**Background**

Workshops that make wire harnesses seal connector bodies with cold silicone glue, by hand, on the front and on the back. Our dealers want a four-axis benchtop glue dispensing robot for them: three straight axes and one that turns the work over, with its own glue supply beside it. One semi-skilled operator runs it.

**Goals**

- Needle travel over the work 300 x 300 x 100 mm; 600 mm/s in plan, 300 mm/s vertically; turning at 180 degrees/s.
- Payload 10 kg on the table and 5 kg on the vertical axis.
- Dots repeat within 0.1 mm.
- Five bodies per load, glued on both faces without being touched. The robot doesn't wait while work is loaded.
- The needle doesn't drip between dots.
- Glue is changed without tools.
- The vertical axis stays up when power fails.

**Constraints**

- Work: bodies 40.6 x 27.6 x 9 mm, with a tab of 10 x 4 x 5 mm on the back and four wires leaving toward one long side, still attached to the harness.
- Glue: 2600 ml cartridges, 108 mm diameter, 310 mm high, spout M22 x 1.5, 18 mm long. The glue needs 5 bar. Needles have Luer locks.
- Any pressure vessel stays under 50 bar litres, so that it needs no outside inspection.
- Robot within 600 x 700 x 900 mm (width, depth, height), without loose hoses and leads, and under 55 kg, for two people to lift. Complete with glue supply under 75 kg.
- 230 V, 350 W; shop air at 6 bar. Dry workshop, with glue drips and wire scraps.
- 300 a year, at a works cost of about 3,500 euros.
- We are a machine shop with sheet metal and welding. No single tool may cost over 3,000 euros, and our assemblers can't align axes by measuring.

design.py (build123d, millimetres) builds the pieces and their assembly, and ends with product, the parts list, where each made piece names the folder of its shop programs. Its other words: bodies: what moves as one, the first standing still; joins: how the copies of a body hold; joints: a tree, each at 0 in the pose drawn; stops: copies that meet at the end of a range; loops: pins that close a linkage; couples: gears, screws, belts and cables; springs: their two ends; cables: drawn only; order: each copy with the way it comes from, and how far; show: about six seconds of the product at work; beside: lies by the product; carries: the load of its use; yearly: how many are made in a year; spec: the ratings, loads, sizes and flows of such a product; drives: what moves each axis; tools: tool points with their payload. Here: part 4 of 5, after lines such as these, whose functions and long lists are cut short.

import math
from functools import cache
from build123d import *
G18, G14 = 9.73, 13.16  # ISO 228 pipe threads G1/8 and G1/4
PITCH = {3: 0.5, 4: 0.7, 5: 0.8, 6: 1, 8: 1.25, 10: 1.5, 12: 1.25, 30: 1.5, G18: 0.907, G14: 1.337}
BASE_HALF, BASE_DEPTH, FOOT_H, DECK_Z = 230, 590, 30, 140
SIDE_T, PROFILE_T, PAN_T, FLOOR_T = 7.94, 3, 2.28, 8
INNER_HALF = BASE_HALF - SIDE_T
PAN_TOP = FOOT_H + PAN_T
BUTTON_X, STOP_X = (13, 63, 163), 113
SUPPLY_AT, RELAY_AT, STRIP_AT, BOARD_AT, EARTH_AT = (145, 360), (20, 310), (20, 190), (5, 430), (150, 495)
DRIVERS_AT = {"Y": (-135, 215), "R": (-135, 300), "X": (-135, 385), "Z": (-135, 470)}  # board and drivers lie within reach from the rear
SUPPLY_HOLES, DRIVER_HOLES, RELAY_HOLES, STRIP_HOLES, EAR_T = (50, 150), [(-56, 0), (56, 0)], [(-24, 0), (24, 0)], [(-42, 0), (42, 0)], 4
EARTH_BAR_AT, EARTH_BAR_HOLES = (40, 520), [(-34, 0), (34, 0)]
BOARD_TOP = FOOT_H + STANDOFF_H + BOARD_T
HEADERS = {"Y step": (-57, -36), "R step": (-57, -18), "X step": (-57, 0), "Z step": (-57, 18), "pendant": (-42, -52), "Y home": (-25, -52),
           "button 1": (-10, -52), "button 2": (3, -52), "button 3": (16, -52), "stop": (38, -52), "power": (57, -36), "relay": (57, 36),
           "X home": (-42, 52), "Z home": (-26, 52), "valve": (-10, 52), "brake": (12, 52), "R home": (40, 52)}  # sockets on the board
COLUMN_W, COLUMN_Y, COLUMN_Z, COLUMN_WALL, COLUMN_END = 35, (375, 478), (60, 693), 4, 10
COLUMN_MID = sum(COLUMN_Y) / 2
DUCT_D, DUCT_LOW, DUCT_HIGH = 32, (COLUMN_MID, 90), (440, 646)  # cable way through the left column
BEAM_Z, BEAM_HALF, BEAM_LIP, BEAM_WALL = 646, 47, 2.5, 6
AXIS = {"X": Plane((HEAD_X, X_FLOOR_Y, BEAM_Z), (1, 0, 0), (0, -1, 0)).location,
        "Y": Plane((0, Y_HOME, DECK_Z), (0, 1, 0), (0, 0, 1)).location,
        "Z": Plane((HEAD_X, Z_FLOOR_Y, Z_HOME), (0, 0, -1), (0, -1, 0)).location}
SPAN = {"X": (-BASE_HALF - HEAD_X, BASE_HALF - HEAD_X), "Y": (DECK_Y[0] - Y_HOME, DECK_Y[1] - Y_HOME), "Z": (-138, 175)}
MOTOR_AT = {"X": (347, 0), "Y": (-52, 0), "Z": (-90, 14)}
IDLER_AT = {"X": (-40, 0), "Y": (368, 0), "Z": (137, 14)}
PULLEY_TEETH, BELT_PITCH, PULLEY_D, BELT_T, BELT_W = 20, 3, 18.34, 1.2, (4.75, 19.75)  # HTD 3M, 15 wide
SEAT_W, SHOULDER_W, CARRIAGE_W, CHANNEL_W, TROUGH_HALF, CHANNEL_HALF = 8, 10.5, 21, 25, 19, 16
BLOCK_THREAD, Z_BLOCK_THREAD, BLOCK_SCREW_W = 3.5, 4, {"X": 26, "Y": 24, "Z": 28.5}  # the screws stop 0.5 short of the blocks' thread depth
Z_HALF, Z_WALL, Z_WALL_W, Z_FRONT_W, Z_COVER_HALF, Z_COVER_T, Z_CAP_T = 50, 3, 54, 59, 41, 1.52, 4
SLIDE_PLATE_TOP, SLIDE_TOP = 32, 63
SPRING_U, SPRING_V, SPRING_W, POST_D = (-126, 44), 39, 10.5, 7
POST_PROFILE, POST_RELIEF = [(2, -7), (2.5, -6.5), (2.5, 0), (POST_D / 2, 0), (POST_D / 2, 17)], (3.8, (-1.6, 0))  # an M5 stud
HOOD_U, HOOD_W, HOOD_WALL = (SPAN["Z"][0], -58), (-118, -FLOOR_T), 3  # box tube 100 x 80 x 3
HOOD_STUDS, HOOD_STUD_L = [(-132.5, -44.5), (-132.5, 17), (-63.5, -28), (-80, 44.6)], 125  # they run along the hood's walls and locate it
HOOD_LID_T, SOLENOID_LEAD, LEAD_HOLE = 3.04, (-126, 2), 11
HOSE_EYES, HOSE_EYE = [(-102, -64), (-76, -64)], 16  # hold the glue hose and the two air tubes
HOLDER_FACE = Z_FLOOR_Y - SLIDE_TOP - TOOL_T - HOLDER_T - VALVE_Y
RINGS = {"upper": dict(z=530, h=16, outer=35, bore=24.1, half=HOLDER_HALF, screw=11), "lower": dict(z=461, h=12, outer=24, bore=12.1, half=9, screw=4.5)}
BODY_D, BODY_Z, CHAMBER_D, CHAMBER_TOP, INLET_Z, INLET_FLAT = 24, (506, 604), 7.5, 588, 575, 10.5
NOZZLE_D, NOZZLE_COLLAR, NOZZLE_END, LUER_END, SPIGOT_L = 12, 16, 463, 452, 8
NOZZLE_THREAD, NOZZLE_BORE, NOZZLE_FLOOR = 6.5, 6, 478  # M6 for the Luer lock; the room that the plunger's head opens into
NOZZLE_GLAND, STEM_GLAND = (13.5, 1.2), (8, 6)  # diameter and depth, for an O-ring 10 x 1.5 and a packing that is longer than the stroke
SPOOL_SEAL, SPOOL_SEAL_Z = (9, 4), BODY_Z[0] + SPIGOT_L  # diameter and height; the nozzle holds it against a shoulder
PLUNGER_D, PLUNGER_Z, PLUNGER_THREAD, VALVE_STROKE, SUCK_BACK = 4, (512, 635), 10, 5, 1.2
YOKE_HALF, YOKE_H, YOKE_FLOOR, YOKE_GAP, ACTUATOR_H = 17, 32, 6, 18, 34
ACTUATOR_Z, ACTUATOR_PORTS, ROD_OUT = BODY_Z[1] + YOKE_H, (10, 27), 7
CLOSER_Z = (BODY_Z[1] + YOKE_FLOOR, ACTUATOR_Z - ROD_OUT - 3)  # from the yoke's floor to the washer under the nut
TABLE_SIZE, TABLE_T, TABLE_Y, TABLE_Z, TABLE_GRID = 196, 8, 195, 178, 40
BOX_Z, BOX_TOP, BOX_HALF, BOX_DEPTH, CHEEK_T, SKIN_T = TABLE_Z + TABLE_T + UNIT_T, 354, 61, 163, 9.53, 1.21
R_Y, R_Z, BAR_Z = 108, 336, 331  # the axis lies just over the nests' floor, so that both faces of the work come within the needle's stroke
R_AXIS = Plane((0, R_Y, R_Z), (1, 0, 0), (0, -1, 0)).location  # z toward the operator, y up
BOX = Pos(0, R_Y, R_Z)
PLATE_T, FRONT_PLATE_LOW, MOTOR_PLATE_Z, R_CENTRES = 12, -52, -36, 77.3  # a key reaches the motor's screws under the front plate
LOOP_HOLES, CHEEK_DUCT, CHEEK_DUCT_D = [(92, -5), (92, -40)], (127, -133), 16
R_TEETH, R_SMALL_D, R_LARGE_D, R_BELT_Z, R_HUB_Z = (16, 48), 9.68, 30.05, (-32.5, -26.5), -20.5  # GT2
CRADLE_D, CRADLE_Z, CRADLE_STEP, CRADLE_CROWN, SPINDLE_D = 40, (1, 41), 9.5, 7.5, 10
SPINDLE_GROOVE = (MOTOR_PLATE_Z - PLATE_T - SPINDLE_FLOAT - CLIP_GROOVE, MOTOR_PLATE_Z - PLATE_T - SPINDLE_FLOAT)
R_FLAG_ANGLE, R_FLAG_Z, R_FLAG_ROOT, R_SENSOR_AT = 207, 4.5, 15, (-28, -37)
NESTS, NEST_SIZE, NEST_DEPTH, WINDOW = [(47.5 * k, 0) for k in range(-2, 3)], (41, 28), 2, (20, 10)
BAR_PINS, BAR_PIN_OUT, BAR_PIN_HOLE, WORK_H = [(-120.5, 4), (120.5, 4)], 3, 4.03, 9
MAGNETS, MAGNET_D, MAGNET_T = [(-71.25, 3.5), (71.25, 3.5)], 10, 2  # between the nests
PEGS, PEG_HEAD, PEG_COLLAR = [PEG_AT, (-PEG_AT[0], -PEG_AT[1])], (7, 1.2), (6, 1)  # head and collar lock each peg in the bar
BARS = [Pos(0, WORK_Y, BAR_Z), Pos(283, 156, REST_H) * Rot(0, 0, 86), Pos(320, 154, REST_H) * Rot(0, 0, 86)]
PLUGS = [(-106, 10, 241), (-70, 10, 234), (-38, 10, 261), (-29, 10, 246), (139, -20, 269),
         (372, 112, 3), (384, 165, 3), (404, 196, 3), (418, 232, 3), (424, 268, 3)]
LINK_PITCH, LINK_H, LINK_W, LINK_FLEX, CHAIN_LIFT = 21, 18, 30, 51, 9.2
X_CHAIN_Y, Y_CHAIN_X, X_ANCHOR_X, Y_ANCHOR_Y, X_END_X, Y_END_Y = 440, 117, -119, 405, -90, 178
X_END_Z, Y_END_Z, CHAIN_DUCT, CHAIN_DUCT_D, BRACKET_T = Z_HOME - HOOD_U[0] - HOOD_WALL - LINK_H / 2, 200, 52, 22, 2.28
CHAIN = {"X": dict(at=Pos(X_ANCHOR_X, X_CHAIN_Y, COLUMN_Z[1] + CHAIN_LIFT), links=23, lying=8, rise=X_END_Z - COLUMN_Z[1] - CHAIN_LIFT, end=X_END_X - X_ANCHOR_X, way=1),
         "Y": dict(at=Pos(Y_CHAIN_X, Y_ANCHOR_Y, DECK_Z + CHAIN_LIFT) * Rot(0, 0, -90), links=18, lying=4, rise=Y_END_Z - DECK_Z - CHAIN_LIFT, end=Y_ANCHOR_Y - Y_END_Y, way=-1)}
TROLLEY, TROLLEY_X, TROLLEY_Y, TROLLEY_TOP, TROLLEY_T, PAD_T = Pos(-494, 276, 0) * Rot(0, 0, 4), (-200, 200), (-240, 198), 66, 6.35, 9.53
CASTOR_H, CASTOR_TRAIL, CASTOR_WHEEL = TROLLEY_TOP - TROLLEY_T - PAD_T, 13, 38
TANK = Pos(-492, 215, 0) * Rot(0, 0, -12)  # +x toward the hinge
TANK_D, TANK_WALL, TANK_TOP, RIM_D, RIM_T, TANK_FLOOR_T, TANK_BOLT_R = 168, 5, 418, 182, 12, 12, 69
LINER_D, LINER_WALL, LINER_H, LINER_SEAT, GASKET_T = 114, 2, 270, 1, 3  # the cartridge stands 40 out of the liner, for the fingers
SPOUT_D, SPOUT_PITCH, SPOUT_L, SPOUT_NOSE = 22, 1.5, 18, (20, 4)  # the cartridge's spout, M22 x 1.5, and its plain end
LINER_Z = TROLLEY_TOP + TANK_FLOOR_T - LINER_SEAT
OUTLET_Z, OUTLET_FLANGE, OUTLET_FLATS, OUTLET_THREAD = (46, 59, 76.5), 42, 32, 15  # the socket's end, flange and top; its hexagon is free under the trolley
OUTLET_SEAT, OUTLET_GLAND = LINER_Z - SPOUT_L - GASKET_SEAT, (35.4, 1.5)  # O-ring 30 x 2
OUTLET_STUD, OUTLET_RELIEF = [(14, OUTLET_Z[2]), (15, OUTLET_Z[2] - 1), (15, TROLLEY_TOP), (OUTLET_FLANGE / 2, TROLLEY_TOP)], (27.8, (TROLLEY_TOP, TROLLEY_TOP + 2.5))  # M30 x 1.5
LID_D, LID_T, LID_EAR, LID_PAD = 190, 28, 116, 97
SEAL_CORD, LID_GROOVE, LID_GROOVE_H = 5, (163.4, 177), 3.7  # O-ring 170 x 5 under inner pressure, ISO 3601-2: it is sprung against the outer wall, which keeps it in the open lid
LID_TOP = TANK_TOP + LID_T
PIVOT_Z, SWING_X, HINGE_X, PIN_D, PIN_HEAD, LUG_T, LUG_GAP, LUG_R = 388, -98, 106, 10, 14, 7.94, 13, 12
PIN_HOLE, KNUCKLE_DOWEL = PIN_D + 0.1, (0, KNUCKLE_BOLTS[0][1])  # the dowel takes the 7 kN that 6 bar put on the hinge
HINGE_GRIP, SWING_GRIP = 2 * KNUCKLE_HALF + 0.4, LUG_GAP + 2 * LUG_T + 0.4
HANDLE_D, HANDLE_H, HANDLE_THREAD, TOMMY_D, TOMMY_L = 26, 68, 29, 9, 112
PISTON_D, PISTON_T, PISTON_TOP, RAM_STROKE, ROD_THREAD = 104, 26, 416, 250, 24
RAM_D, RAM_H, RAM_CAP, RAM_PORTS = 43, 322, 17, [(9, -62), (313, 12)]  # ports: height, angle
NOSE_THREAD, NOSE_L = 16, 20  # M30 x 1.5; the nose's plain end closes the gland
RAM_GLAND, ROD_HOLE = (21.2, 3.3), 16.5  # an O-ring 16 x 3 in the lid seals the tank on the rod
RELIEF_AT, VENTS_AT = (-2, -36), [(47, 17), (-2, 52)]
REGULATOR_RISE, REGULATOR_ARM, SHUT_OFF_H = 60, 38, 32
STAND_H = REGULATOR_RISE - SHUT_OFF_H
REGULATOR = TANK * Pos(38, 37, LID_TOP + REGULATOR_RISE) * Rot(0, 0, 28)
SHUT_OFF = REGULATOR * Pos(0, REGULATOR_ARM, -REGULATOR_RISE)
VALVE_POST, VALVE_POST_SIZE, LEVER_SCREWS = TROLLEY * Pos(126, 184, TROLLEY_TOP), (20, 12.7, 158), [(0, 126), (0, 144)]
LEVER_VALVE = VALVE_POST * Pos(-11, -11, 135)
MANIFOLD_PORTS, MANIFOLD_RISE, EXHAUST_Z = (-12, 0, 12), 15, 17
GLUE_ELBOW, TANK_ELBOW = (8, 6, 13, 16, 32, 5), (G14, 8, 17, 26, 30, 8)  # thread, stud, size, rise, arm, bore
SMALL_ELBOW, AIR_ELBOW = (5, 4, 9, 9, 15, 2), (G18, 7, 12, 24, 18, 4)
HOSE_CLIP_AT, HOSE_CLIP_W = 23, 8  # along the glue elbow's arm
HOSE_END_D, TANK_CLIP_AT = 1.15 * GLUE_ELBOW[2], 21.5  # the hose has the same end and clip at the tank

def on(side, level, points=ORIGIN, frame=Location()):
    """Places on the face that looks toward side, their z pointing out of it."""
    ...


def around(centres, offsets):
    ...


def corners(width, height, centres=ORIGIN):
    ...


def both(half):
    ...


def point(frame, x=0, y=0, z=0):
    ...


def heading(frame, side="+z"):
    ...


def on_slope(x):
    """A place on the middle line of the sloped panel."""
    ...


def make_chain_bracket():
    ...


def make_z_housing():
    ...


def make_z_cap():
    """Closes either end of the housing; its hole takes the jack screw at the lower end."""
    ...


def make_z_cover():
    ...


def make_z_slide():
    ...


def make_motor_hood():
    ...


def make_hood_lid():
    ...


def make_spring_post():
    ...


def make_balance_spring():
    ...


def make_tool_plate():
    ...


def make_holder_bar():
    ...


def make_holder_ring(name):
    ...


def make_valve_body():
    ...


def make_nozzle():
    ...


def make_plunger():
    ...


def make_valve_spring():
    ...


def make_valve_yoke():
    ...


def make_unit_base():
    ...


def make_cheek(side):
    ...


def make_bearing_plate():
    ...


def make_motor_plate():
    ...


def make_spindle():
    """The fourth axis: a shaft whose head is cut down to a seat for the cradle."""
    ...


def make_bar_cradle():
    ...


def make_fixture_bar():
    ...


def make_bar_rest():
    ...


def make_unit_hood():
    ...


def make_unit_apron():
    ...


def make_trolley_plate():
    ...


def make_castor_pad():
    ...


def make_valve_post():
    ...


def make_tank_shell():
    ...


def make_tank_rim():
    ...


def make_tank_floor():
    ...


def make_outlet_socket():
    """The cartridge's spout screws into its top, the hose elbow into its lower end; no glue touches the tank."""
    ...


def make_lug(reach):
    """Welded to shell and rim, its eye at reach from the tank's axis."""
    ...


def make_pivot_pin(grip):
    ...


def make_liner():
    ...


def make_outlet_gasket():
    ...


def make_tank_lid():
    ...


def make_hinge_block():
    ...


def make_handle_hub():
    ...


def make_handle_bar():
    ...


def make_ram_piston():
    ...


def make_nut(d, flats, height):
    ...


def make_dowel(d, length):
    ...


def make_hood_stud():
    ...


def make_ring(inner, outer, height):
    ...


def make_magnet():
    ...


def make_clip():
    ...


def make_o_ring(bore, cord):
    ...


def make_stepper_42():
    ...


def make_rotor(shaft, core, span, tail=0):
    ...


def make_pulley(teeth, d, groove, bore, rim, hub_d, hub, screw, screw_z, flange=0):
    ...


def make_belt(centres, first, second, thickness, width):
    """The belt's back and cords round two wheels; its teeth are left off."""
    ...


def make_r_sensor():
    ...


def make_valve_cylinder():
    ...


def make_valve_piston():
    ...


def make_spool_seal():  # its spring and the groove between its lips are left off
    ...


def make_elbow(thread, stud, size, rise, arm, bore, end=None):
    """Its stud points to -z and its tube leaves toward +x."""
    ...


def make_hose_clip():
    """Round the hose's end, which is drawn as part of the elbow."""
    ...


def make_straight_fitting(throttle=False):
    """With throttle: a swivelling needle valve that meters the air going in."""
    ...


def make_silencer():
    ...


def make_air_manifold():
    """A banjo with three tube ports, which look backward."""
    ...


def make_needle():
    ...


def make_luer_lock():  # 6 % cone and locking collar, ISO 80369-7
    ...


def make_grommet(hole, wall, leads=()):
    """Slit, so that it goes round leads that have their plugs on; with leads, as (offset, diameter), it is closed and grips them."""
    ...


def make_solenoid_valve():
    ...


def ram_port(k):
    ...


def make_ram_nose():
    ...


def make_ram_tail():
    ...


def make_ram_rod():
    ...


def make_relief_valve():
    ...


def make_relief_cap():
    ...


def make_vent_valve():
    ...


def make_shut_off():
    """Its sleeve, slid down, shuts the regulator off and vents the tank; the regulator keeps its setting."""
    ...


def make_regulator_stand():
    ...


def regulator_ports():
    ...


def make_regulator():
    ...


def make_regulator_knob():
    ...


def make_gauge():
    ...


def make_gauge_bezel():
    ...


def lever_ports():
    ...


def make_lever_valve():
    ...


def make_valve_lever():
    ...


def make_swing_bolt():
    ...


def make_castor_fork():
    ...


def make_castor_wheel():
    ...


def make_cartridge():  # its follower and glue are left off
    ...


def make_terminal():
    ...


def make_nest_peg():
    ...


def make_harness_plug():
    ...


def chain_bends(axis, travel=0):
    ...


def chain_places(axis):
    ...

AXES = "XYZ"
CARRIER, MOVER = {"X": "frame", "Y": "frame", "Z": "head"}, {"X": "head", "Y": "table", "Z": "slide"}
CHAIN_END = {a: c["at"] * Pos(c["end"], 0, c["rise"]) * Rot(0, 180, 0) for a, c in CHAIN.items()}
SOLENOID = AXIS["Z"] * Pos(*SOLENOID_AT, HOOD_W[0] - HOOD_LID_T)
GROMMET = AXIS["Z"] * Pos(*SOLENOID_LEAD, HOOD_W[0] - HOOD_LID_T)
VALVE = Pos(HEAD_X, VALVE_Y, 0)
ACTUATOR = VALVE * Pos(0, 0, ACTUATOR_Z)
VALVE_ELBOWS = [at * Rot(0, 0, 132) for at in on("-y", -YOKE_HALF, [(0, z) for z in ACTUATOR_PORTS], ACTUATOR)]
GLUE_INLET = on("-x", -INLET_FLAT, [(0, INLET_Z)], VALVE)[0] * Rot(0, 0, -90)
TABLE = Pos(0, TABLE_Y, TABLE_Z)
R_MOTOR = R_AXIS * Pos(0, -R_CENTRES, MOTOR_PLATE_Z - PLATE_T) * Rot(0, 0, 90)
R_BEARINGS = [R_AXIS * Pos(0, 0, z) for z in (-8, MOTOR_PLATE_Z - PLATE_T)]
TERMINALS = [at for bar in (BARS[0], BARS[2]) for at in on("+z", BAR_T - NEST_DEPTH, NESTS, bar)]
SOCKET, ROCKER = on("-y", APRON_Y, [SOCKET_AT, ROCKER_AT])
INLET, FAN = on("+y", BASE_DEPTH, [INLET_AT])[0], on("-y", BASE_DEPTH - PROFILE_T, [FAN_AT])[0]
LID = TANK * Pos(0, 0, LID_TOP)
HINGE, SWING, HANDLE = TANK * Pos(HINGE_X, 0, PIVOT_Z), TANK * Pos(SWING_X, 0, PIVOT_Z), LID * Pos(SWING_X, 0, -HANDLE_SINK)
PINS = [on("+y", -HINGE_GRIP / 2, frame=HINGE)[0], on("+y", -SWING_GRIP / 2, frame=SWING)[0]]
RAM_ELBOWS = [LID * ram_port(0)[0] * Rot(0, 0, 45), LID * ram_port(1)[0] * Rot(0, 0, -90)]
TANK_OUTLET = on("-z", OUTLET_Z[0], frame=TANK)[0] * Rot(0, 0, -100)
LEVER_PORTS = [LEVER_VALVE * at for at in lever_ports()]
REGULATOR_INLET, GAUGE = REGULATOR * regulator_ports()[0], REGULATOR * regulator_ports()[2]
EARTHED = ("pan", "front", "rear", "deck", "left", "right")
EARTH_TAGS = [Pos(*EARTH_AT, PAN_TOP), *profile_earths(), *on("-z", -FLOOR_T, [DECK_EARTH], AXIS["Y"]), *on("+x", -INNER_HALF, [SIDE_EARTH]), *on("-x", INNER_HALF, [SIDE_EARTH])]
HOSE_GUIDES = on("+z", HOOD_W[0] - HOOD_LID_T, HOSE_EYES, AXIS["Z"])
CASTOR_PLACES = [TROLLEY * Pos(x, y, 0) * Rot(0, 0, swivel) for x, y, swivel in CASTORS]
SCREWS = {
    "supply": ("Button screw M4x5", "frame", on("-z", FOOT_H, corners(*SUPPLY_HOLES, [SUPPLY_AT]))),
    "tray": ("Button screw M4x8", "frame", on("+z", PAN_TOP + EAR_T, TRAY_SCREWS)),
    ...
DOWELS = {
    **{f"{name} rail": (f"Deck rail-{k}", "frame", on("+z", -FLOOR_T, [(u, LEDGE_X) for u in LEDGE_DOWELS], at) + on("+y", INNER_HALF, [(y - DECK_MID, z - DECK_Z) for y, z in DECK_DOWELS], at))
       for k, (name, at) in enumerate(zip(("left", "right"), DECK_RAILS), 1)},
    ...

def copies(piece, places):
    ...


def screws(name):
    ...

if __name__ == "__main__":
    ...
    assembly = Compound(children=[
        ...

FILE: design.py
        Pos(TABLE_SIZE / 2, Y_END_Y, TABLE_Z) * make_chain_bracket(),  # Chain bracket-1
        AXIS["Z"] * make_z_housing(),  # Z housing-1
        *copies(make_z_cap(), [AXIS["Z"] * Pos(SPAN["Z"][0], 0, 0) * Rot(0, 0, 180), AXIS["Z"] * Pos(SPAN["Z"][1], 0, 0)]),  # Z cap
        AXIS["Z"] * Pos(0, 0, Z_FRONT_W) * make_z_cover(),  # Z cover-1
        AXIS["Z"] * make_z_slide(),  # Z slide-1
        AXIS["Z"] * make_motor_hood(),  # Motor hood-1
        AXIS["Z"] * Pos(0, 0, HOOD_W[0] - HOOD_LID_T) * make_hood_lid(),  # Hood lid-1
        *copies(make_hood_stud(), on("-z", -1 - HOOD_STUD_L, HOOD_STUDS, AXIS["Z"])),  # Hood stud
        *copies(make_nut(4, 7, 3.2), on("-z", HOOD_W[0] - HOOD_LID_T, HOOD_STUDS, AXIS["Z"])),  # Hood nut
        SOLENOID * make_solenoid_valve(),  # Solenoid valve-1
        GROMMET * make_grommet(LEAD_HOLE, HOOD_LID_T),  # Grommet-1
        *copies(make_grommet(HOSE_EYE, HOOD_LID_T), HOSE_GUIDES),  # Hose grommet
        on("-x", -INNER_HALF, [DUCT_LOW])[0] * make_grommet(DUCT_D, SIDE_T),  # Base grommet-1
        on("-x", -BASE_HALF, [DUCT_HIGH])[0] * make_grommet(DUCT_D, COLUMN_WALL),  # Column grommet-1
        on("-z", -CHAIN_LIFT, [(-CHAIN_DUCT, 0)], CHAIN["X"]["at"])[0] * make_grommet(CHAIN_DUCT_D, BEAM_WALL),  # Beam grommet-1
        on("-z", -CHAIN_LIFT, [(-CHAIN_DUCT, 0)], CHAIN["Y"]["at"])[0] * make_grommet(CHAIN_DUCT_D, FLOOR_T, [(4, 4), (-4, 3)]),  # Deck grommet-1
        on("-x", BOX_HALF, [CHEEK_DUCT], BOX)[0] * make_grommet(CHEEK_DUCT_D, CHEEK_T),  # Cheek grommet-1
        *copies(make_grommet(LEAD_HOLE, CHEEK_T), on("+x", -BOX_HALF, LOOP_HOLES, BOX)),  # Loop grommet
        *copies(make_spring_post(), on("+z", 0, [(SPRING_U[0], SPRING_V)], AXIS["Z"]) + on("-z", CARRIAGE_W, [(SPRING_U[1], SPRING_V)], AXIS["Z"])),  # Spring post
        on("+x", SPRING_U[0] + POST_D / 2, [(SPRING_V, SPRING_W)], AXIS["Z"])[0] * make_balance_spring(),  # Balance spring-1
        AXIS["Z"] * Pos(0, 0, SLIDE_TOP) * make_tool_plate(),  # Tool plate-1
        VALVE * Pos(0, HOLDER_FACE, 0) * make_holder_bar(),  # Holder bar-1
        VALVE * Pos(0, 0, RINGS["upper"]["z"]) * make_holder_ring("upper"),  # Upper holder ring-1
        VALVE * Pos(0, 0, RINGS["lower"]["z"]) * make_holder_ring("lower"),  # Lower holder ring-1
        VALVE * Pos(0, 0, BODY_Z[0]) * make_valve_body(),  # Valve body-1
        VALVE * Pos(0, 0, BODY_Z[0]) * make_nozzle(),  # Nozzle-1
        VALVE * Pos(0, 0, BODY_Z[0] + NOZZLE_GLAND[1] / 2) * make_o_ring(10, 1.5),  # Nozzle seal-1
        VALVE * Pos(0, 0, SPOOL_SEAL_Z) * make_spool_seal(),  # Spool seal-1
        VALVE * Pos(0, 0, BODY_Z[1] - STEM_GLAND[1]) * make_ring(PLUNGER_D, *STEM_GLAND),  # Stem seal-1
        VALVE * Pos(0, 0, PLUNGER_Z[0]) * make_plunger(),  # Plunger-1
        VALVE * Pos(0, 0, BODY_Z[1]) * make_valve_yoke(),  # Valve yoke-1
        ACTUATOR * make_valve_cylinder(),  # Valve cylinder-1
        ACTUATOR * make_valve_piston(),  # Valve piston-1
        *copies(make_elbow(*SMALL_ELBOW), VALVE_ELBOWS),  # Valve air elbow
        GLUE_INLET * make_elbow(*GLUE_ELBOW),  # Glue elbow-1
        GLUE_INLET * on("+x", HOSE_CLIP_AT, [(0, GLUE_ELBOW[3])])[0] * Rot(0, 0, -90) * make_hose_clip(),  # Hose clip-1
        VALVE * Pos(0, 0, CLOSER_Z[0]) * make_valve_spring(),  # Valve spring-1
        VALVE * Pos(0, 0, CLOSER_Z[1]) * make_ring(4.3, 12, 1),  # Spring seat-1
        ACTUATOR * Pos(0, 0, -ROD_OUT - 2) * make_nut(4, 7, 2),  # Plunger nut-1
        VALVE * Pos(0, 0, NOZZLE_END) * make_luer_lock(),  # Luer lock-1
        VALVE * Pos(0, 0, LUER_END) * make_needle(),  # Needle-1
        TABLE * Pos(0, 0, TABLE_T) * make_unit_base(),  # Unit base-1
        BOX * Pos(CHEEK_T / 2 - BOX_HALF, 0, 0) * make_cheek(-1),  # Left cheek-1
        BOX * Pos(BOX_HALF - CHEEK_T / 2, 0, 0) * make_cheek(1),  # Right cheek-1
        BOX * make_unit_hood(),  # Unit hood-1
        BOX * make_unit_apron(),  # Unit apron-1
        R_AXIS * make_bearing_plate(),  # Bearing plate-1
        R_AXIS * Pos(0, 0, MOTOR_PLATE_Z) * make_motor_plate(),  # Motor plate-1
        *copies(make_ring(10, 15.1, 8), R_BEARINGS),  # Spindle inner ring
        *copies(make_ring(15.2, 26, 8), R_BEARINGS),  # Spindle outer ring
        R_AXIS * make_spindle(),  # Spindle-1
        *copies(make_clip(), [R_AXIS * Pos(0, 0, SPINDLE_GROOVE[1] - 1), PINS[0] * Pos(0, 0, HINGE_GRIP), PINS[1] * Pos(0, 0, SWING_GRIP) * Rot(0, 0, 180)]),  # Clip
        R_MOTOR * make_stepper_42(),  # R motor-1
        R_MOTOR * make_rotor(5, 24, (-37.8, -8.2)),  # R rotor-1
        R_MOTOR * make_pulley(R_TEETH[0], R_SMALL_D, 1.2, 5, (15, 22), 13, (7, 14), 3, 10.5, 13),  # R small pulley-1
        R_AXIS * Rot(0, 0, 90) * make_pulley(R_TEETH[1], R_LARGE_D, 1.2, SPINDLE_D, (-34, -25), 22, (-25, -16), 4, R_HUB_Z),  # R large pulley-1
        R_AXIS * Rot(0, 0, -90) * make_belt(R_CENTRES, R_LARGE_D, R_SMALL_D, 0.6, R_BELT_Z),  # R belt-1
        R_AXIS * Pos(*R_SENSOR_AT) * make_r_sensor(),  # R sensor-1
        BARS[0] * make_bar_cradle(),  # Bar cradle-1
        *copies(make_dowel(4, 8), on("-z", BAR_PIN_OUT, BAR_PINS, BARS[0])),  # Bar pin
        *copies(make_fixture_bar(), BARS),  # Fixture bar
        *copies(make_magnet(), on("-z", 0, MAGNETS, BARS[0]) + [at for bar in BARS for at in on("+z", 0, MAGNETS, bar)]),  # Magnet
        *copies(make_nest_peg(), [at for bar in BARS for at in on("+z", 0, around(NESTS, PEGS), bar)]),  # Nest peg
        *copies(make_bar_rest(), BARS[1:]),  # Bar rest
        *copies(make_terminal(), TERMINALS),  # Harness body
        *copies(make_harness_plug(), [Pos(*at) for at in PLUGS]),  # Harness plug
        TROLLEY * Pos(0, 0, TROLLEY_TOP - TROLLEY_T) * make_trolley_plate(),  # Trolley plate-1
        *copies(make_castor_pad(), [at * Pos(0, 0, CASTOR_H) for at in CASTOR_PLACES]),  # Castor pad
        *copies(make_castor_fork(), CASTOR_PLACES),  # Castor fork
        *copies(make_castor_wheel(), [at * Pos(CASTOR_TRAIL, 0, CASTOR_WHEEL / 2) * Rot(90, 0, 0) for at in CASTOR_PLACES]),  # Castor wheel
        VALVE_POST * make_valve_post(),  # Valve post-1
        LEVER_VALVE * make_lever_valve(),  # Ram valve-1
        LEVER_VALVE * make_valve_lever(),  # Ram valve lever-1
        *copies(make_straight_fitting(throttle=True), LEVER_PORTS[:2]),  # Speed control
        *copies(make_silencer(), LEVER_PORTS[3:]),  # Silencer
        REGULATOR_INLET * make_straight_fitting(),  # Air fitting-1
        LEVER_PORTS[2] * make_air_manifold(),  # Air manifold-1
        TANK * Pos(0, 0, TROLLEY_TOP) * make_tank_shell(),  # Tank shell-1
        TANK * Pos(0, 0, TROLLEY_TOP) * make_tank_floor(),  # Tank floor-1
        TANK * Pos(0, 0, TANK_TOP - RIM_T) * make_tank_rim(),  # Tank rim-1
        *copies(make_lug(HINGE_X), [HINGE * Pos(0, y, 0) for y in both((LUG_GAP + LUG_T) / 2)]),  # Hinge lug
        *copies(make_lug(-SWING_X), [SWING * Pos(0, y, 0) * Rot(0, 0, 180) for y in both((LUG_GAP + LUG_T) / 2)]),  # Swing lug
        PINS[0] * make_pivot_pin(HINGE_GRIP),  # Hinge pin-1
        PINS[1] * make_pivot_pin(SWING_GRIP),  # Swing pin-1
        SWING * make_swing_bolt(),  # Swing bolt-1
        HANDLE * make_handle_hub(),  # Handle hub-1
        HANDLE * Pos(0, 0, HANDLE_H + TOMMY_D / 2) * Rot(0, 0, -8) * Rot(0, 90, 0) * make_handle_bar(),  # Handle bar-1
        TANK * make_outlet_socket(),  # Outlet socket-1
        TANK * Pos(0, 0, TROLLEY_TOP + OUTLET_GLAND[1] / 2) * make_o_ring(30, 2),  # Socket seal-1
        TANK_OUTLET * make_elbow(*TANK_ELBOW, HOSE_END_D),  # Outlet elbow-1
        TANK_OUTLET * on("+x", TANK_CLIP_AT, [(0, TANK_ELBOW[3])])[0] * make_hose_clip(),  # Hose clip-2
        TANK * Pos(0, 0, LINER_Z) * make_liner(),  # Liner-1
        TANK * Pos(0, 0, OUTLET_SEAT) * make_outlet_gasket(),  # Outlet gasket-1
        TANK * Pos(0, 0, LINER_Z) * make_cartridge(),  # Cartridge-1
        TANK * Pos(0, 0, TANK_TOP) * make_tank_lid(),  # Tank lid-1
        TANK * Pos(0, 0, TANK_TOP + LID_GROOVE_H / 2) * make_o_ring(LID_GROOVE[1] - 2 * SEAL_CORD, SEAL_CORD),  # Lid seal-1
        HINGE * make_hinge_block(),  # Hinge block-1
        on("+x", LID_PAD - HINGE_X - 10, [KNUCKLE_DOWEL], HINGE)[0] * make_dowel(8, 20),  # Hinge dowel-1
        LID * Pos(0, 0, -NOSE_L - RAM_GLAND[1] / 2) * make_o_ring(16, 3),  # Ram seal-1
        LID * make_ram_nose(),  # Ram nose-1
        LID * Pos(0, 0, RAM_CAP) * make_ring(40, RAM_D, RAM_H - 2 * RAM_CAP),  # Ram barrel-1
        LID * make_ram_tail(),  # Ram tail-1
        LID * make_ram_rod(),  # Ram rod-1
        TANK * Pos(0, 0, PISTON_TOP - PISTON_T) * make_ram_piston(),  # Ram piston-1
        *copies(make_elbow(*AIR_ELBOW), RAM_ELBOWS),  # Ram elbow
        LID * Pos(*RELIEF_AT) * make_relief_valve(),  # Relief valve-1
        LID * Pos(*RELIEF_AT) * make_relief_cap(),  # Relief cap-1
        *copies(make_vent_valve(), on("+z", 0, VENTS_AT, LID)),  # Vent valve
        SHUT_OFF * make_shut_off(),  # Tank shut-off-1
        SHUT_OFF * Pos(0, 0, SHUT_OFF_H) * make_regulator_stand(),  # Regulator stand-1
        REGULATOR * make_regulator(),  # Regulator-1
        on("+x", 9, frame=REGULATOR)[0] * make_regulator_knob(),  # Regulator knob-1
        GAUGE * make_gauge(),  # Gauge-1
        GAUGE * make_gauge_bezel(),  # Gauge bezel-1
        *screws("Button screw M3x8"),  # Button screw M3x8
        *screws("Button screw M3x10"),  # Button screw M3x10
        *screws("Button screw M3x16"),  # Button screw M3x16
        *screws("Button screw M4x5"),  # Button screw M4x5
        *screws("Button screw M4x8"),  # Button screw M4x8
        *screws("Button screw M4x10"),  # Button screw M4x10
        *screws("Button screw M4x25"),  # Button screw M4x25
        *screws("Button screw M4x30"),  # Button screw M4x30
        *screws("Button screw M5x12"),  # Button screw M5x12
        *screws("Button screw M5x16"),  # Button screw M5x16
        *screws("Cap screw M3x6"),  # Cap screw M3x6
        *screws("Cap screw M3x8"),  # Cap screw M3x8
        *screws("Cap screw M3x10"),  # Cap screw M3x10
        *screws("Cap screw M3x12"),  # Cap screw M3x12
        *screws("Cap screw M3x16"),  # Cap screw M3x16
        *screws("Cap screw M3x18"),  # Cap screw M3x18
        *screws("Cap screw M3x22"),  # Cap screw M3x22
        *screws("Cap screw M3x40"),  # Cap screw M3x40
        *screws("Cap screw M4x8"),  # Cap screw M4x8
        *screws("Cap screw M4x12"),  # Cap screw M4x12
        *screws("Cap screw M4x16"),  # Cap screw M4x16
        *screws("Cap screw M4x20"),  # Cap screw M4x20
        *screws("Cap screw M4x30"),  # Cap screw M4x30
        *screws("Cap screw M5x12"),  # Cap screw M5x12
        *screws("Cap screw M6x16"),  # Cap screw M6x16
        *screws("Cap screw M8x12"),  # Cap screw M8x12
        *screws("Cap screw M8x40"),  # Cap screw M8x40
        *screws("Countersunk screw M3x12"),  # Countersunk screw M3x12
        *screws("Countersunk screw M3x16"),  # Countersunk screw M3x16
        *screws("Countersunk screw M4x12"),  # Countersunk screw M4x12
        *screws("Countersunk screw M4x20"),  # Countersunk screw M4x20
        *screws("Countersunk screw M5x12"),  # Countersunk screw M5x12
        *screws("Set screw M3x4"),  # Set screw M3x4
        *screws("Set screw M4x5"),  # Set screw M4x5
        *screws("Set screw M6x25"),  # Set screw M6x25
    ])


# ---------------------------------------------------------------- the product
def n(piece, *numbers):
    return [f"{piece}-{k}" for k in numbers or [1]]


def upto(piece, last, first=1):
    return n(piece, *range(first, last + 1))


def ones(*pieces):
    return [f"{piece}-1" for piece in pieces]


def screw_names(job):
    piece, _, places = SCREWS[job]
    before = sum(len(SCREWS[j][2]) for j in list(SCREWS)[:list(SCREWS).index(job)] if SCREWS[j][0] == piece)
    return upto(piece, before + len(places), before + 1)


def dowel_names(job):
    before = sum(len(DOWELS[j][2]) for j in list(DOWELS)[:list(DOWELS).index(job)])
    return upto("Dowel", before + len(DOWELS[job][2]), before + 1)


def threads(places, d, length, male=False, pitch=None):
    return [{"male": male, "d": d, "pitch": pitch or PITCH[d], "from": point(at), "to": point(at, z=-length)} for at in places]


def stud(d, length, z=0, pitch=None):
    return threads(on("+z", z), d, length, True, pitch)


def made(material, finish, *names):
    return {name: {"folder": name.lower().replace(" ", "_"), "material": material, "finish": finish} for name in names}


def bought(what, material, finish, grams, thread=None, **more):
    return {"bought": what, "material": material, "finish": finish, "grams": grams, **({"threads": thread} if thread else {}), **more}


PAINT, BLUE, WHITE, ALU, STEEL, BLACK = "#d3d6df paint", "#4a8bb4 paint", "#e9eae6 paint", "aluminium", "steel", "black plastic"
STANDARD = {"Cap": "ISO4762", "Button": "ISO7380", "Countersunk": "ISO10642", "Set": "ISO4026"}
GUIDE_12, GUIDE_15, DRAG_CHAIN = "linear guide MGN12H", "linear guide MGN15C", "cable drag chain 14 x 21 with end brackets"
STEPPER_57, STEPPER_42 = "stepper motor NEMA 23, 1.2 N m, 24 V 2.8 A", "stepper motor NEMA 17, 0.45 N m, 24 V 1.5 A"
BRAKE_57 = "stepper motor NEMA 23, 1.2 N m, 24 V 2.8 A, with power-off brake 1.5 N m, 24 V 4 W"
TEACH_PENDANT, BUTTON, STOP = "teach pendant 5 V 1 W, RS232", "metal push button 19 mm, 24 V 2 A", "emergency stop switch 22 mm, 2 NC, 24 V 5 A"
RAM, COMPACT = "round air cylinder, bore 40, stroke 250, 10 bar", "compact air cylinder 20 x 5, 10 bar"
ROCKER_SWITCH, FAN_60, CASTOR = "rocker switch KCD4, two poles, 250 V 16 A", "fan 60 x 15, 24 V 2 W", "swivel castor 38 mm, M8 stem 9 long"
LEVER, RELIEF, AR2000, GAUGE_40 = "hand lever valve 5/3, springs back to its vented middle, G1/8", "relief valve G1/8, 6 bar", "air regulator AR2000, G1/8", "pressure gauge 40 mm, 10 bar"

pieces = {
    **made("mild steel S235", BLUE, "Side plate"),
    **made("steel DC01", "zinc steel", "Pan", "Chain bracket"),
    **made("steel DC01", PAINT, "Unit hood", "Unit apron", "Beam back"),
    **made("aluminium 6063-T6", PAINT, "Front profile", "Rear profile", "Deck rail", "Left column", "Right column", "Beam", "X cover", "Y cover", "Z housing", "Motor hood"),
    **made("aluminium 6063-T6", ALU, "Y bed", "Liner"),
    **made("aluminium 5052-H32", PAINT, "Deck", "Column cap", "Z cover", "Hood lid"),
    **made("aluminium 5052-H32", BLUE, "Y front plate", "Y rear plate"),
    **made("aluminium 6061-T6", ALU, "X carriage", "Y carriage", "Z slide", "Z cap", "End stop", "Z end stop", "Tensioner", "Belt clamp", "Table", "Tool plate", "Holder bar",
           "Upper holder ring", "Lower holder ring", "Valve body", "Valve yoke", "Unit base", "Left cheek", "Right cheek", "Bearing plate", "Motor plate",
           "Bar cradle", "Fixture bar", "Tank lid"),
    **made("aluminium 6061-T6", WHITE, "Hinge block"),
    **made("stainless steel 303", "stainless steel", "Nozzle", "Plunger", "Spring post", "Outlet socket"),
    **made("alloy steel 42CrMo4", "zinc steel", "Hinge pin", "Swing pin"),  # from quenched and tempered bar
    **made("steel C45", "blackened steel", "Spindle"),
    **made("spring steel", STEEL, "Balance spring", "Valve spring"),
    **made("mild steel S235", WHITE, "Trolley plate", "Castor pad", "Valve post", "Tank shell", "Tank floor", "Tank rim", "Hinge lug", "Swing lug", "Handle hub", "Handle bar"),
    **made("acetal (POM)", "white plastic", "Ram piston"),
    **made("acetal (POM)", "#3f6656 plastic", "Bar rest"),
    **made("rubber EPDM", "black rubber", "Outlet gasket"),
    **made("FR4", "green plastic", "Controller board"),
    **{name: {"bought": f"{STANDARD[name.split()[0]]} {name.split()[-1]}"} for name, _, _ in SCREWS.values()},
    "Foot nut": {"bought": "ISO4032 M8"},
    "Tray nut": {"bought": "CLINCH M4"},
    "Lip nut": {"bought": "CLINCH M5"},
    "Chain nut": {"bought": "ISO4032 M3"},
    "Hood stud": {"bought": f"ROD M4x{HOOD_STUD_L}"},
    "Hood nut": {"bought": "ISO4032 M4"},
    "Plunger nut": {"bought": "ISO4035 M4"},
    "Hinge dowel": {"bought": "ISO2338 8x20"},
    "Standoff": {"bought": "STANDOFF M3x10"},
    "Column dowel": {"bought": "ISO2338 6x12"},
    "Dowel": {"bought": "ISO2338 4x12"},
    "Bar pin": {"bought": "ISO2338 4x8"},
    "Magnet": {"bought": "MAGNET 10x2"},
    "Home flag": {"bought": "ISO2338 3x24"},
    "Clip": {"bought": "DIN6799 8"},
    "Idler inner ring": {"bought": "BEARING 685"},
    "Idler outer ring": {"bought": "BEARING 685"},
    "Spindle inner ring": {"bought": "BEARING 6000"},
    "Spindle outer ring": {"bought": "BEARING 6000"},
    "Nozzle seal": {"bought": "ORING 10x1.5", "material": "rubber FKM"},
    "Socket seal": {"bought": "ORING 30x2", "material": "rubber NBR"},
    "Ram seal": {"bought": "ORING 16x3", "material": "rubber NBR"},
    "Lid seal": {"bought": "ORING 170x5", "material": "rubber NBR"},
    "Shim": bought("shim washer 5 x 7 x 0.5", STEEL, STEEL, 0.06),
    "Idler spacer": bought("bearing spacer 5 x 7 x 7.5", STEEL, STEEL, 1),
    "Idler pin": bought("hardened and ground pin 5 g6 x 24", STEEL, STEEL, 3.7),
    "Spool seal": bought("spring-loaded PTFE lip seal 4 x 9 x 4", "PTFE", "white plastic", 0.4),  # the lips of both seals are 0.4 tight on the plunger; they are drawn as fitted
    "Stem seal": bought("spring-loaded PTFE V-ring packing 4 x 8 x 6", "PTFE", "white plastic", 0.5),
    "Foot": bought("machine foot 50 x 30, M8 stud", "rubber", "black rubber", 70, stud(8, 12, FOOT_H + 12)),
    "Power supply": bought("power supply LRS-350-24, 230 V in, 24 V 14.6 A out", ALU, ALU, 760, threads(on("-z", 0, corners(*SUPPLY_HOLES)), 4, 3.3)),
    "Stepper driver": bought("stepper driver DM542, 24 V 4.2 A", ALU, "black paint", 230),
    "Stop relay": bought("power relay, coil 24 V, contacts 30 A", "PBT-GF30 V0", BLACK, 45),
    "Terminal strip": bought("distribution terminal strip 24 V 25 A, with resettable fuses: 4 x 4 A, and a separate way of 1.5 A", "PBT-GF30 V0", BLACK, 50),
    "Earth bar": bought("earth bar, seven ways", "brass", "brass", 45),
    "Earth tag": bought("double earth tag M4", "brass", "brass", 2),
    "Toothed washer": bought("toothed lock washer M4", "spring steel", "zinc steel", 0.1),
    "Mains inlet": bought("IEC C14 mains inlet with 5 A fuse and filter, 250 V", "PBT-GF30 V0", BLACK, 60),
    "Fan": bought(FAN_60, "PBT-GF30", BLACK, 25),
    "Fan rotor": bought(FAN_60, "PBT-GF30", BLACK, 15),
    "Push button": bought(BUTTON, "stainless steel", "chrome", 22, stud(19, 20, pitch=1)),
    "Button cap": bought(BUTTON, "stainless steel", "stainless steel", 4),
    "Button nut": bought("panel nut M19 x 1", "brass", "chrome", 3, threads(on("+z", 3), 19, 3, pitch=1)),
    "Stop switch": bought(STOP, "PA6", "#e3c61c plastic", 35, stud(22, 20, pitch=1)),
    "Stop mushroom": bought(STOP, "PA6", "#d0161f plastic", 10),
    "Stop nut": bought("panel nut M22 x 1", "PA6", BLACK, 2, threads(on("+z", 5), 22, 5, pitch=1)),
    "Mains switch": bought(ROCKER_SWITCH, "PA6", BLACK, 12),
    "Rocker": bought(ROCKER_SWITCH, "PC", "#9c1a20 plastic", 2),
    "Pendant socket": bought("D-sub socket DE-9", STEEL, STEEL, 6),
    "Jack post": bought("D-sub jack post M3", "brass", "chrome", 1, stud(3, 5)),
    "Lead plug": bought("moulded D-sub plug DE-9", "PVC", "#e8871a plastic", 18),
    "Pendant back": bought(TEACH_PENDANT, "ABS", "#d8642a plastic", 110),
    "Pendant front": bought(TEACH_PENDANT, "ABS", "#35373e plastic", 260),
    "Pendant screen": bought(TEACH_PENDANT, "PC", "#74787c plastic", 3),
    "Number key": bought(TEACH_PENDANT, "ABS", "#dfe7f3 plastic", 0.2),
    "Menu key": bought(TEACH_PENDANT, "ABS", "#58a5e8 plastic", 0.2),
    "Jog key": bought(TEACH_PENDANT, "ABS", "#5c5c60 plastic", 0.2),
    "Run key": bought(TEACH_PENDANT, "ABS", "#dc6a4a plastic", 0.2),
    "Soft key": bought(TEACH_PENDANT, "ABS", "#dfe7f3 plastic", 0.2),
    "Rail": bought(GUIDE_12, STEEL, STEEL, 263),
    "Guide block": bought(GUIDE_12, STEEL, STEEL, 54, threads(on("+z", 13, corners(20, 20)), 3, BLOCK_THREAD)),
    "Z rail": bought(GUIDE_15, STEEL, STEEL, 206),
    "Z guide block": bought(GUIDE_15, STEEL, STEEL, 59, threads(on("+z", 16, corners(20, 25)), 3, Z_BLOCK_THREAD)),
    "Axis motor": bought(STEPPER_57, STEEL, "black paint", 500),
    "Axis rotor": bought(STEPPER_57, STEEL, STEEL, 200),
    "Brake motor": bought(BRAKE_57, STEEL, "black paint", 920),
    "Brake rotor": bought(BRAKE_57, STEEL, STEEL, 230),
    "R motor": bought(STEPPER_42, STEEL, "black paint", 270, threads(on("+z", 0, corners(31, 31)), 3, 5)),
    "R rotor": bought(STEPPER_42, STEEL, STEEL, 90),
    "Drive pulley": bought("timing pulley HTD 3M, 20 teeth, bore 8", ALU, ALU, 15, threads(on("+x", 9, [(0, -1)]), 4, 5)),
    "Idler": bought("toothed idler pulley HTD 3M, 20 teeth, bored 11", ALU, ALU, 8),
    "R small pulley": bought("timing pulley GT2, 16 teeth, bore 5", ALU, ALU, 4, threads(on("+x", 6.5, [(0, 10.5)]), 3, 4)),
    "R large pulley": bought("timing pulley GT2, 48 teeth, bore 10", ALU, ALU, 22, threads(on("+x", 11, [(0, R_HUB_Z)]), 4, 6)),

    **{f"{a} belt": bought(f"timing belt HTD 3M x 15, steel cords, cut to {round(2 * math.dist(MOTOR_AT[a], IDLER_AT[a]) / BELT_PITCH) + PULLEY_TEETH} teeth", "TPU", "black rubber", 25) for a in AXES},
    "R belt": bought("timing belt GT2 220 x 6", "rubber", "black rubber", 2),
    "Buffer": bought("self-adhesive polyurethane pad 27 x 8 x 12, 90 Shore A", "TPU", "#c98f2e plastic", 3.1),
    "Z buffer": bought("self-adhesive polyurethane pad 12 x 8 x 6, 90 Shore A", "TPU", "#c98f2e plastic", 0.7),
    "Home sensor": bought("slotted photo sensor with 1.25 mm socket, 5 V 15 mA, NPN", "PC", BLACK, 3),
    "R sensor": bought("slotted photo sensor with 1.25 mm socket, T shape, 5 V 15 mA, NPN", "PC", BLACK, 2),
    "Chain anchor": bought(DRAG_CHAIN, "PA6-GF30", BLACK, 5),
    "X chain link": bought(DRAG_CHAIN, "PA6-GF30", BLACK, 5),
    "Y chain link": bought(DRAG_CHAIN, "PA6-GF30", BLACK, 5),
    "Chain end": bought(DRAG_CHAIN, "PA6-GF30", BLACK, 6),
    **{name: bought(f"slit cable grommet {hole - 4} x {hole}, wall {wall:.0f}", "rubber", "black rubber", round(hole * (wall + 4) / 120, 1)) for name, hole, wall in (
        ("Grommet", LEAD_HOLE, HOOD_LID_T), ("Hose grommet", HOSE_EYE, HOOD_LID_T), ("Base grommet", DUCT_D, SIDE_T), ("Column grommet", DUCT_D, COLUMN_WALL),
        ("Beam grommet", CHAIN_DUCT_D, BEAM_WALL), ("Cheek grommet", CHEEK_DUCT_D, CHEEK_T), ("Loop grommet", LEAD_HOLE, CHEEK_T))},
    "Deck grommet": bought("slit sealing grommet 22, wall 8, for leads of 4 and 3, IP54", "rubber", "black rubber", 6),  # it lies over the power supply
    "Solenoid valve": bought("solenoid valve 5/2, 24 V 2.5 W, with push-in ports", ALU, ALU, 120),
    "Valve cylinder": bought(COMPACT, ALU, ALU, 75, threads(on("-y", -YOKE_HALF, [(0, z) for z in ACTUATOR_PORTS]), 5, 5)),
    "Valve piston": bought(COMPACT, "stainless steel", "chrome", 20, threads(on("-z", -ROD_OUT), 4, 8)),
    "Valve air elbow": bought("push-in elbow M5, tube 4", "PBT-GF30", "white plastic", 4, stud(5, 4)),
    "Ram elbow": bought("push-in elbow G1/8, tube 6", "PBT-GF30", "white plastic", 10, stud(G18, 7)),
    "Air fitting": bought("push-in fitting G1/8, tube 6", "brass", "chrome", 9, stud(G18, 7)),
    "Speed control": bought("meter-in speed control G1/8, tube 6", "brass", "chrome", 14, stud(G18, 7)),
    "Silencer": bought("flat sintered silencer G1/8", "brass", "brass", 6, stud(G18, 6)),
    "Hose clip": bought("worm-drive hose clip 15", "brass", "brass", 7),
    "Air manifold": bought("triple push-in banjo G1/8, tube 6", "PBT-GF30", "white plastic", 20, stud(G18, 7)),
    "Glue elbow": bought("swivel hose elbow M8 x 1, hose 12, with captive seal", "brass", "brass", 40, stud(*GLUE_ELBOW[:2], pitch=1)),
    "Outlet elbow": bought("swivel hose elbow G1/4, hose 12, with captive seal", "brass", "brass", 65, stud(*TANK_ELBOW[:2])),
    "Spring seat": bought("wide washer 4.3 x 12 x 1, DIN 9021", STEEL, "zinc steel", 0.8),
    "Luer lock": bought("Luer lock adapter M6 with captive seal", "stainless steel", "stainless steel", 4, stud(6, 6, 6) + threads(on("-z", -9), 7.8, 7, pitch=2.5)),
    "Needle": bought("Luer lock dispensing needle 16 G", "PP", "stainless steel", 0.4, stud(7.8, 6, 8, 2.5)),
    "Ram nose": bought(RAM, ALU, "black paint", 110, stud(30, NOSE_THREAD) + threads(ram_port(0), G18, 9)),
    "Ram barrel": bought(RAM, ALU, ALU, 170),
    "Ram tail": bought(RAM, ALU, "black paint", 100, threads(ram_port(1), G18, 9)),
    "Ram rod": bought(RAM, STEEL, "chrome", 560, stud(12, ROD_THREAD, PISTON_TOP - LID_TOP)),
    "Relief valve": bought(RELIEF, "brass", "brass", 22, stud(G18, 7)),
    "Relief cap": bought(RELIEF, "PA6", "#d81e22 plastic", 5),
    "Vent valve": bought("hand slide vent valve G1/8", "brass", "brass", 45, stud(G18, 7)),
    "Tank shut-off": bought("hand slide valve 3/2, G1/8", "brass", "brass", 40, stud(G18, 7) + threads(on("+z", SHUT_OFF_H), G18, 8)),
    "Regulator stand": bought("long swivel elbow G1/8", "brass", "brass", 50, stud(G18, 7) + threads(on("+y", 20 - REGULATOR_ARM, [(0, STAND_H)]), G18, 7, True)),
    "Regulator": bought(AR2000, "zinc", "#d5d5cc paint", 160, threads(regulator_ports(), G18, 8)),
    "Regulator knob": bought(AR2000, "acetal (POM)", BLACK, 50),
    "Gauge": bought(GAUGE_40, STEEL, "black paint", 45, stud(G18, 7)),
    "Gauge bezel": bought(GAUGE_40, STEEL, "chrome", 15),
    "Ram valve": bought(LEVER, ALU, "#d5d5cc paint", 130, threads(lever_ports(), G18, 8)),
    "Ram valve lever": bought(LEVER, "PA6", BLACK, 30),
    "Swing bolt": bought("eye bolt DIN 444 M10x80, 8.8", STEEL, "zinc steel", 60, stud(10, 45, 80)),
    "Castor fork": bought(CASTOR, STEEL, "zinc steel", 80, stud(8, 9, CASTOR_H + 9)),
    "Castor wheel": bought(CASTOR, "PA6", BLACK, 30),
    "Cartridge": bought("glue cartridge 2600 ml, drawn empty", "HDPE", "white plastic", 165, stud(SPOUT_D, SPOUT_L - SPOUT_NOSE[1], pitch=SPOUT_PITCH)),
    "Harness body": bought("workpiece: body of a wire harness", "PA6", "white plastic", 9, prop=True),
    "Harness plug": bought("workpiece: plug of a wire harness", "PA6", "#d9302a plastic", 0.5, prop=True),
    "Nest peg": bought("silicone pull-through peg with head and collar, 5 x 9", "silicone", "white plastic", 0.2),
}
pieces["Cap screw M8x40"]["finish"] = pieces["Cap screw M4x12"]["finish"] = pieces["Button screw M5x16"]["finish"] = "zinc steel"
pieces["Valve body"]["threads"] = threads(on("-z", 0), 10, SPIGOT_L + 1, pitch=1) + threads(on("-x", -INLET_FLAT, [(0, INLET_Z - BODY_Z[0])]), 8, 6, pitch=1)
pieces["Nozzle"]["threads"] = stud(10, SPIGOT_L - 2, SPIGOT_L, 1) + threads(on("-z", NOZZLE_END - BODY_Z[0]), 6, NOZZLE_THREAD)
pieces["Plunger"]["threads"] = stud(4, PLUNGER_THREAD, PLUNGER_Z[1] - PLUNGER_Z[0])
pieces["Spring post"]["threads"] = stud(5, 5.4, POST_RELIEF[1][0])
pieces["Tank floor"]["threads"] = threads(on("-z", OUTLET_GLAND[1]), 30, TANK_FLOOR_T - LINER_SEAT - OUTLET_GLAND[1])
pieces["Outlet socket"]["threads"] = (stud(30, OUTLET_Z[2] - OUTLET_RELIEF[1][1], OUTLET_Z[2]) + threads(on("+z", OUTLET_Z[2]), SPOUT_D, OUTLET_THREAD, pitch=SPOUT_PITCH)
                                      + threads(on("-z", OUTLET_Z[0]), G14, OUTLET_SEAT - OUTLET_Z[0]))
pieces["Z housing"]["threads"] = threads(on("+z", 0, [(SPRING_U[0], SPRING_V)]), 5, FLOOR_T)
pieces["Z slide"]["threads"] = threads(on("-z", CARRIAGE_W, [(SPRING_U[1], SPRING_V)]), 5, SLIDE_PLATE_TOP - CARRIAGE_W)

END_STOPS, BUFFERS = upto("End stop", 4) + upto("Z end stop", 2), upto("Buffer", 4) + upto("Z buffer", 2)
MOTORS = {"X": ones("Axis motor", "Axis rotor"), "Y": n("Axis motor", 2) + n("Axis rotor", 2), "Z": ones("Brake motor", "Brake rotor")}
BAR_PEGS = len(NESTS) * len(PEGS)
bodies = {
    "frame": [],
    "head": ones("X carriage", "Belt clamp", "Home flag", "Z housing", "Z cover", "Z rail", "Z belt", "Motor hood", "Hood lid", "Grommet", "Solenoid valve", "Chain end", "Spring post", "Balance spring")
    + upto("Guide block", 4) + upto("Z cap", 2) + ["Brake motor-1", "Tensioner-3", "Idler pin-3", "Idler spacer-3", "Home sensor-3"] + n("Idler inner ring", 5, 6) + n("Shim", 5, 6) + upto("Z buffer", 2)
    + upto("Z end stop", 2) + upto("Hose grommet", 2) + upto("Chain nut", 2) + upto("Hood stud", 4) + upto("Hood nut", 4),
    "slide": ones("Z slide", "Tool plate", "Holder bar", "Upper holder ring", "Lower holder ring", "Valve body", "Nozzle", "Nozzle seal", "Stem seal", "Valve yoke", "Valve cylinder", "Glue elbow", "Needle",
                  "Luer lock", "Valve spring", "Spool seal", "Hose clip")
    + upto("Z guide block", 2) + upto("Valve air elbow", 2) + ["Belt clamp-3", "Home flag-3", "Spring post-2"],
    "plunger": ones("Plunger", "Valve piston", "Spring seat", "Plunger nut"),
    "table": ones("Y carriage", "Table", "Chain bracket", "Unit base", "Left cheek", "Right cheek", "Unit hood", "Unit apron", "Bearing plate", "Motor plate", "R motor", "R belt", "R sensor")
    + upto("Guide block", 8, 5) + upto("Spindle outer ring", 2) + ["Belt clamp-2", "Home flag-2", "Chain end-2", "Cheek grommet-1"] + upto("Loop grommet", 2) + n("Chain nut", 3, 4),
    "fixture": ones("Spindle", "Clip", "R large pulley", "Bar cradle", "Fixture bar") + upto("Spindle inner ring", 2) + upto("Bar pin", 2) + upto("Magnet", 4) + n("Home flag", 4)
    + upto("Nest peg", BAR_PEGS) + upto("Harness body", 5) + upto("Harness plug", 5),
    "R rotor": ones("R rotor", "R small pulley"),
    **{f"{a} rotor": MOTORS[a][1:] + n("Drive pulley", k) for k, a in enumerate(AXES, 1)},
    **{f"{a} idler": n("Idler", k) + n("Idler outer ring", 2 * k - 1, 2 * k) for k, a in enumerate(AXES, 1)},
    "lid": ones("Tank lid", "Lid seal", "Ram seal", "Hinge dowel", "Hinge block", "Ram nose", "Ram barrel", "Ram tail", "Relief valve", "Relief cap", "Regulator stand", "Regulator", "Regulator knob", "Gauge", "Gauge bezel")
    + upto("Ram elbow", 2) + upto("Vent valve", 2) + ones("Air fitting", "Tank shut-off"),
    "ram": ones("Ram rod", "Ram piston"),
    "swing bolt": ones("Swing bolt"),
    "handle": ones("Handle hub", "Handle bar"),
    **{f"{a} link {k}": n(f"{a} chain link", k) for a in CHAIN for k in chain_bends(a)},
}
for job, (_, body, _) in SCREWS.items():
    bodies[body] += screw_names(job)
for job, (_, body, _) in DOWELS.items():
    bodies[body] += dowel_names(job)


def joint(name, kind, carrier, body, frame, side, **more):
    return {"name": name, "type": kind, "on": carrier, "moves": body, "at": point(frame), "axis": heading(frame, side), **more}


def lead(d, finish, *way):
    """A cable or hose through corner points, each rounded to over three diameters; a name among them is the body that carries those that follow."""
    body, spots = "frame", []
    for item in way:
        if isinstance(item, str):
            body = item
        else:
            spots.append((body, Vector(item)))
    runs = [b - a for (_, a), (_, b) in zip(spots, spots[1:])]
    through = [[*spots[0], runs[0].normalized()]]
    for (body, corner), before, after in zip(spots[1:], runs, runs[1:]):
        back = max(3.3 * d * math.tan(math.radians(before.get_angle(after)) / 2), min(0.2 * before.length, 0.2 * after.length, 3 * d))
        through += [[body, corner - before.normalized() * back, before.normalized()], [body, corner + after.normalized() * back, after.normalized()]]
    return {"d": d, "finish": finish, "through": through + [[*spots[-1], runs[-1].normalized()]]}


def rise(at, z):
    return [at, (*at[:2], z)]


def drop(at, z):
    return rise(at, z)[::-1]


def header(name):
    return (*around([BOARD_AT], [HEADERS[name]])[0], BOARD_TOP)


def driver(axis, port):
    return (*around([DRIVERS_AT[axis]], [({"motor": -35, "power": 0, "step": 35}[port], 32)])[0], PAN_TOP + 22)


def supply(x):
    return (SUPPLY_AT[0] + x, SUPPLY_AT[1] - 100, PAN_TOP + 20)


def strip_way(k, x=0, y=0):
    return (STRIP_AT[0] - 30 + 12 * k + x, STRIP_AT[1] + y, PAN_TOP + 14)


def earth_way(k, z):
    return rise((EARTH_BAR_AT[0] - 24 + 8 * k, EARTH_BAR_AT[1], PAN_TOP + 10), z)


def earth_tag(name, ear, out):
    at = EARTH_TAGS[EARTHED.index(name)]
    return [point(at, ear, 0, out), point(at, ear, 0, 1)]


def relay(x, y):
    return (RELAY_AT[0] + x, RELAY_AT[1] + y, PAN_TOP + 28)


def in_chain(axis, lane):
    """From the anchor to the moving end."""
    way = [item for k, at in enumerate(chain_places(axis), 1) for item in (f"{axis} link {k}" if k in chain_bends(axis) else "frame", point(at, y=lane))]
    return way + [MOVER[axis], point(CHAIN_END[axis], y=lane)]


def up_column(lane, low, high):
    x = -BASE_HALF - COLUMN_W / 2
    return [(-195, COLUMN_MID + lane, low), (x, COLUMN_MID + lane, low), (x, X_CHAIN_Y + lane, high)]


def to_head(lane):
    duct = point(CHAIN["X"]["at"], -CHAIN_DUCT, lane)
    return [*up_column(lane, 88, BEAM_Z + 6), (duct.X, duct.Y, BEAM_Z + 6), duct, *in_chain("X", lane)]


def to_table(lane, z):
    duct, y = point(CHAIN["Y"]["at"], -CHAIN_DUCT, lane, 6), R_Y + CHEEK_DUCT[0] + lane / 2
    return [(duct.X, duct.Y, z), duct, *in_chain("Y", lane), (duct.X, y, Y_END_Z + 2), (-2 * lane, y, R_Z + CHEEK_DUCT[1])]


def spout(frame, elbow, out):
    return [point(frame, elbow[4], 0, elbow[3]), point(frame, elbow[4] + out, 0, elbow[3])]


def manifold(k):
    return [point(LEVER_PORTS[2], x, MANIFOLD_PORTS[k], MANIFOLD_RISE) for x in (12, 45)]


def harness(k):
    """Four wires from a harness body to its plug."""
    top, plug = point(TERMINALS[k], z=WORK_H - 2), Vector(PLUGS[k])
    out, across = heading(TERMINALS[k], "-y"), heading(TERMINALS[k], "+x")
    if k < 4:
        plug = Vector(PLUGS[k ^ 1])  # these cross in pairs
    crest, end = top + out * 20 + Vector(0, 0, 11), plug + Vector(0, 0, 2)
    body, fall = "fixture" if k < 5 else "frame", (end - crest).normalized()
    return [{"d": 1.6, "finish": f"{colour} plastic", "through": [[body, top + across * s, [0, 0, 1]], [body, crest + across * s, out], [body, end + across * s, fall]]}
            for s, colour in ((-2.5, "#2f66b8"), (-0.8, "#b8262a"), (0.8, "#e2c84a"), (2.5, "black"))]


MAINS, EARTH, DC, SIGNAL, MOTOR_LEAD, TUBE = "brown plastic", "#7fae2a plastic", "red plastic", "grey plastic", "black rubber", "#e6e8ec plastic"
PAIR = ((-1, DC), (1, BLACK))
# Rails and circuits:
#   230 V 2 A: fused filter inlet > two-pole mains switch > power supply, 2 x 1 mm2; earth: inlet > tag on the pan > earth bar >
#     power supply, deck, both profiles and both side plates.
#   24 V 14.6 A, always on: power supply > 1.5 A way of the terminal strip > controller board (0.3 A) and fan, 2 x 0.34 mm2; > stop relay, 2 x 2.5 mm2.
#   24 V behind the stop relay: > 4 A ways of the terminal strip > four drivers (4.2 A peak each, 2 x 1 mm2).
#   Stop switch: one contact feeds the relay's coil, the solenoid valve and the Z brake, the other tells the controller; the board's driver pulls the relay in after a reset.
#   Z brake, 24 V 0.17 A: an output of the board lifts it once the Z driver holds; without power its 1.5 N m hold 157 N against the 64 N of slide and payload.
#     The board watches the 24 V and drops the brake under 22.5 V, while the driver still holds.
#   5 V 1 A and 3.3 V, made on the board: processor, pendant (RS232), drivers' inputs, four home sensors, three buttons.
#   X motor (2.8 A, 4 x 0.75 mm2) by the left column; Z motor, Z brake, Z home and solenoid valve (0.1 A) on through the X chain;
#   Y motor and Y home under the deck; R motor (1.5 A, 4 x 0.34 mm2) and R home through the Y chain.
#   Motors, brake and sensors have sockets of their own, so each lead is plugged at both ends. The rear profile's leads have 150 mm of slack.
cables = [
    lead(6, MAINS, point(INLET, z=-45), point(INLET, z=-110), (164, 480, 100), (164, 548, 104), (210, 548, 104), (212, 440, 80), (212, 130, 60), point(ROCKER, 6, 0, -60), point(ROCKER, 6, 0, -22)),
    lead(6, MAINS, point(ROCKER, -6, 0, -22), point(ROCKER, -6, 0, -110), (185, 200, 80), *drop(supply(40), 80)),
    lead(3, EARTH, point(INLET, 8, 8, -45), point(INLET, 8, 8, -170), (160, 420, 77), *earth_tag("pan", 10, 45)),
    lead(3, EARTH, *earth_way(6, 62), *earth_tag("pan", -10, 30)),
    lead(3, EARTH, *earth_way(5, 70), *drop(supply(25), 70)),
    lead(3, EARTH, *earth_way(4, 58), (80, 535, 58), (170, 535, 58), *earth_tag("right", -10, 22)),
    lead(3, EARTH, *earth_way(3, 92), (78, 520, 92), (78, 478, 122), *earth_tag("rear", 10, 100)),
    lead(3, EARTH, *earth_way(2, 56), (78, 470, 56), (78, 150, 56), *earth_tag("front", -10, 22)),
    lead(3, EARTH, *earth_way(1, 58), (0, 535, 58), (-170, 535, 58), *earth_tag("left", -10, 22)),
    lead(3, EARTH, *earth_way(0, 66), *earth_tag("deck", 10, 52)),
    lead(6, DC, *rise(supply(-15), 86), *drop(relay(9, 7), 86)),
    lead(6, DC, *rise(relay(9, -7), 94), *drop(strip_way(5), 94)),
    *[lead(5, DC, *rise(strip_way(k), 100 + 6 * k), *drop(driver(a, "power"), 100 + 6 * k)) for k, a in enumerate(DRIVERS_AT)],
    lead(6, DC, *rise(supply(-40), 78), *drop(strip_way(4, 0, 8), 78)),
    lead(4, DC, *rise(strip_way(4), 66), (62, 205, 66), *drop(header("power"), 66)),
    *[lead(1.6, colour, *rise(strip_way(4, 2 * s, -8), 112), (2 * s + 5, 545, 112), (2 * s - 60, 440, 112), point(FAN, 2 * s, z=50), point(FAN, 2 * s, z=15)) for s, colour in PAIR],
    lead(3, SIGNAL, *rise(header("relay"), 76), *drop(relay(-9, 0), 76)),
    lead(4, SIGNAL, point(on_slope(STOP_X), z=-42), point(on_slope(STOP_X), z=-66), *drop(header("stop"), 68)),
    *[lead(3, SIGNAL, point(on_slope(x), z=-32), point(on_slope(x), z=-66), *drop(header(f"button {k}"), 68)) for k, x in enumerate(BUTTON_X, 1)],
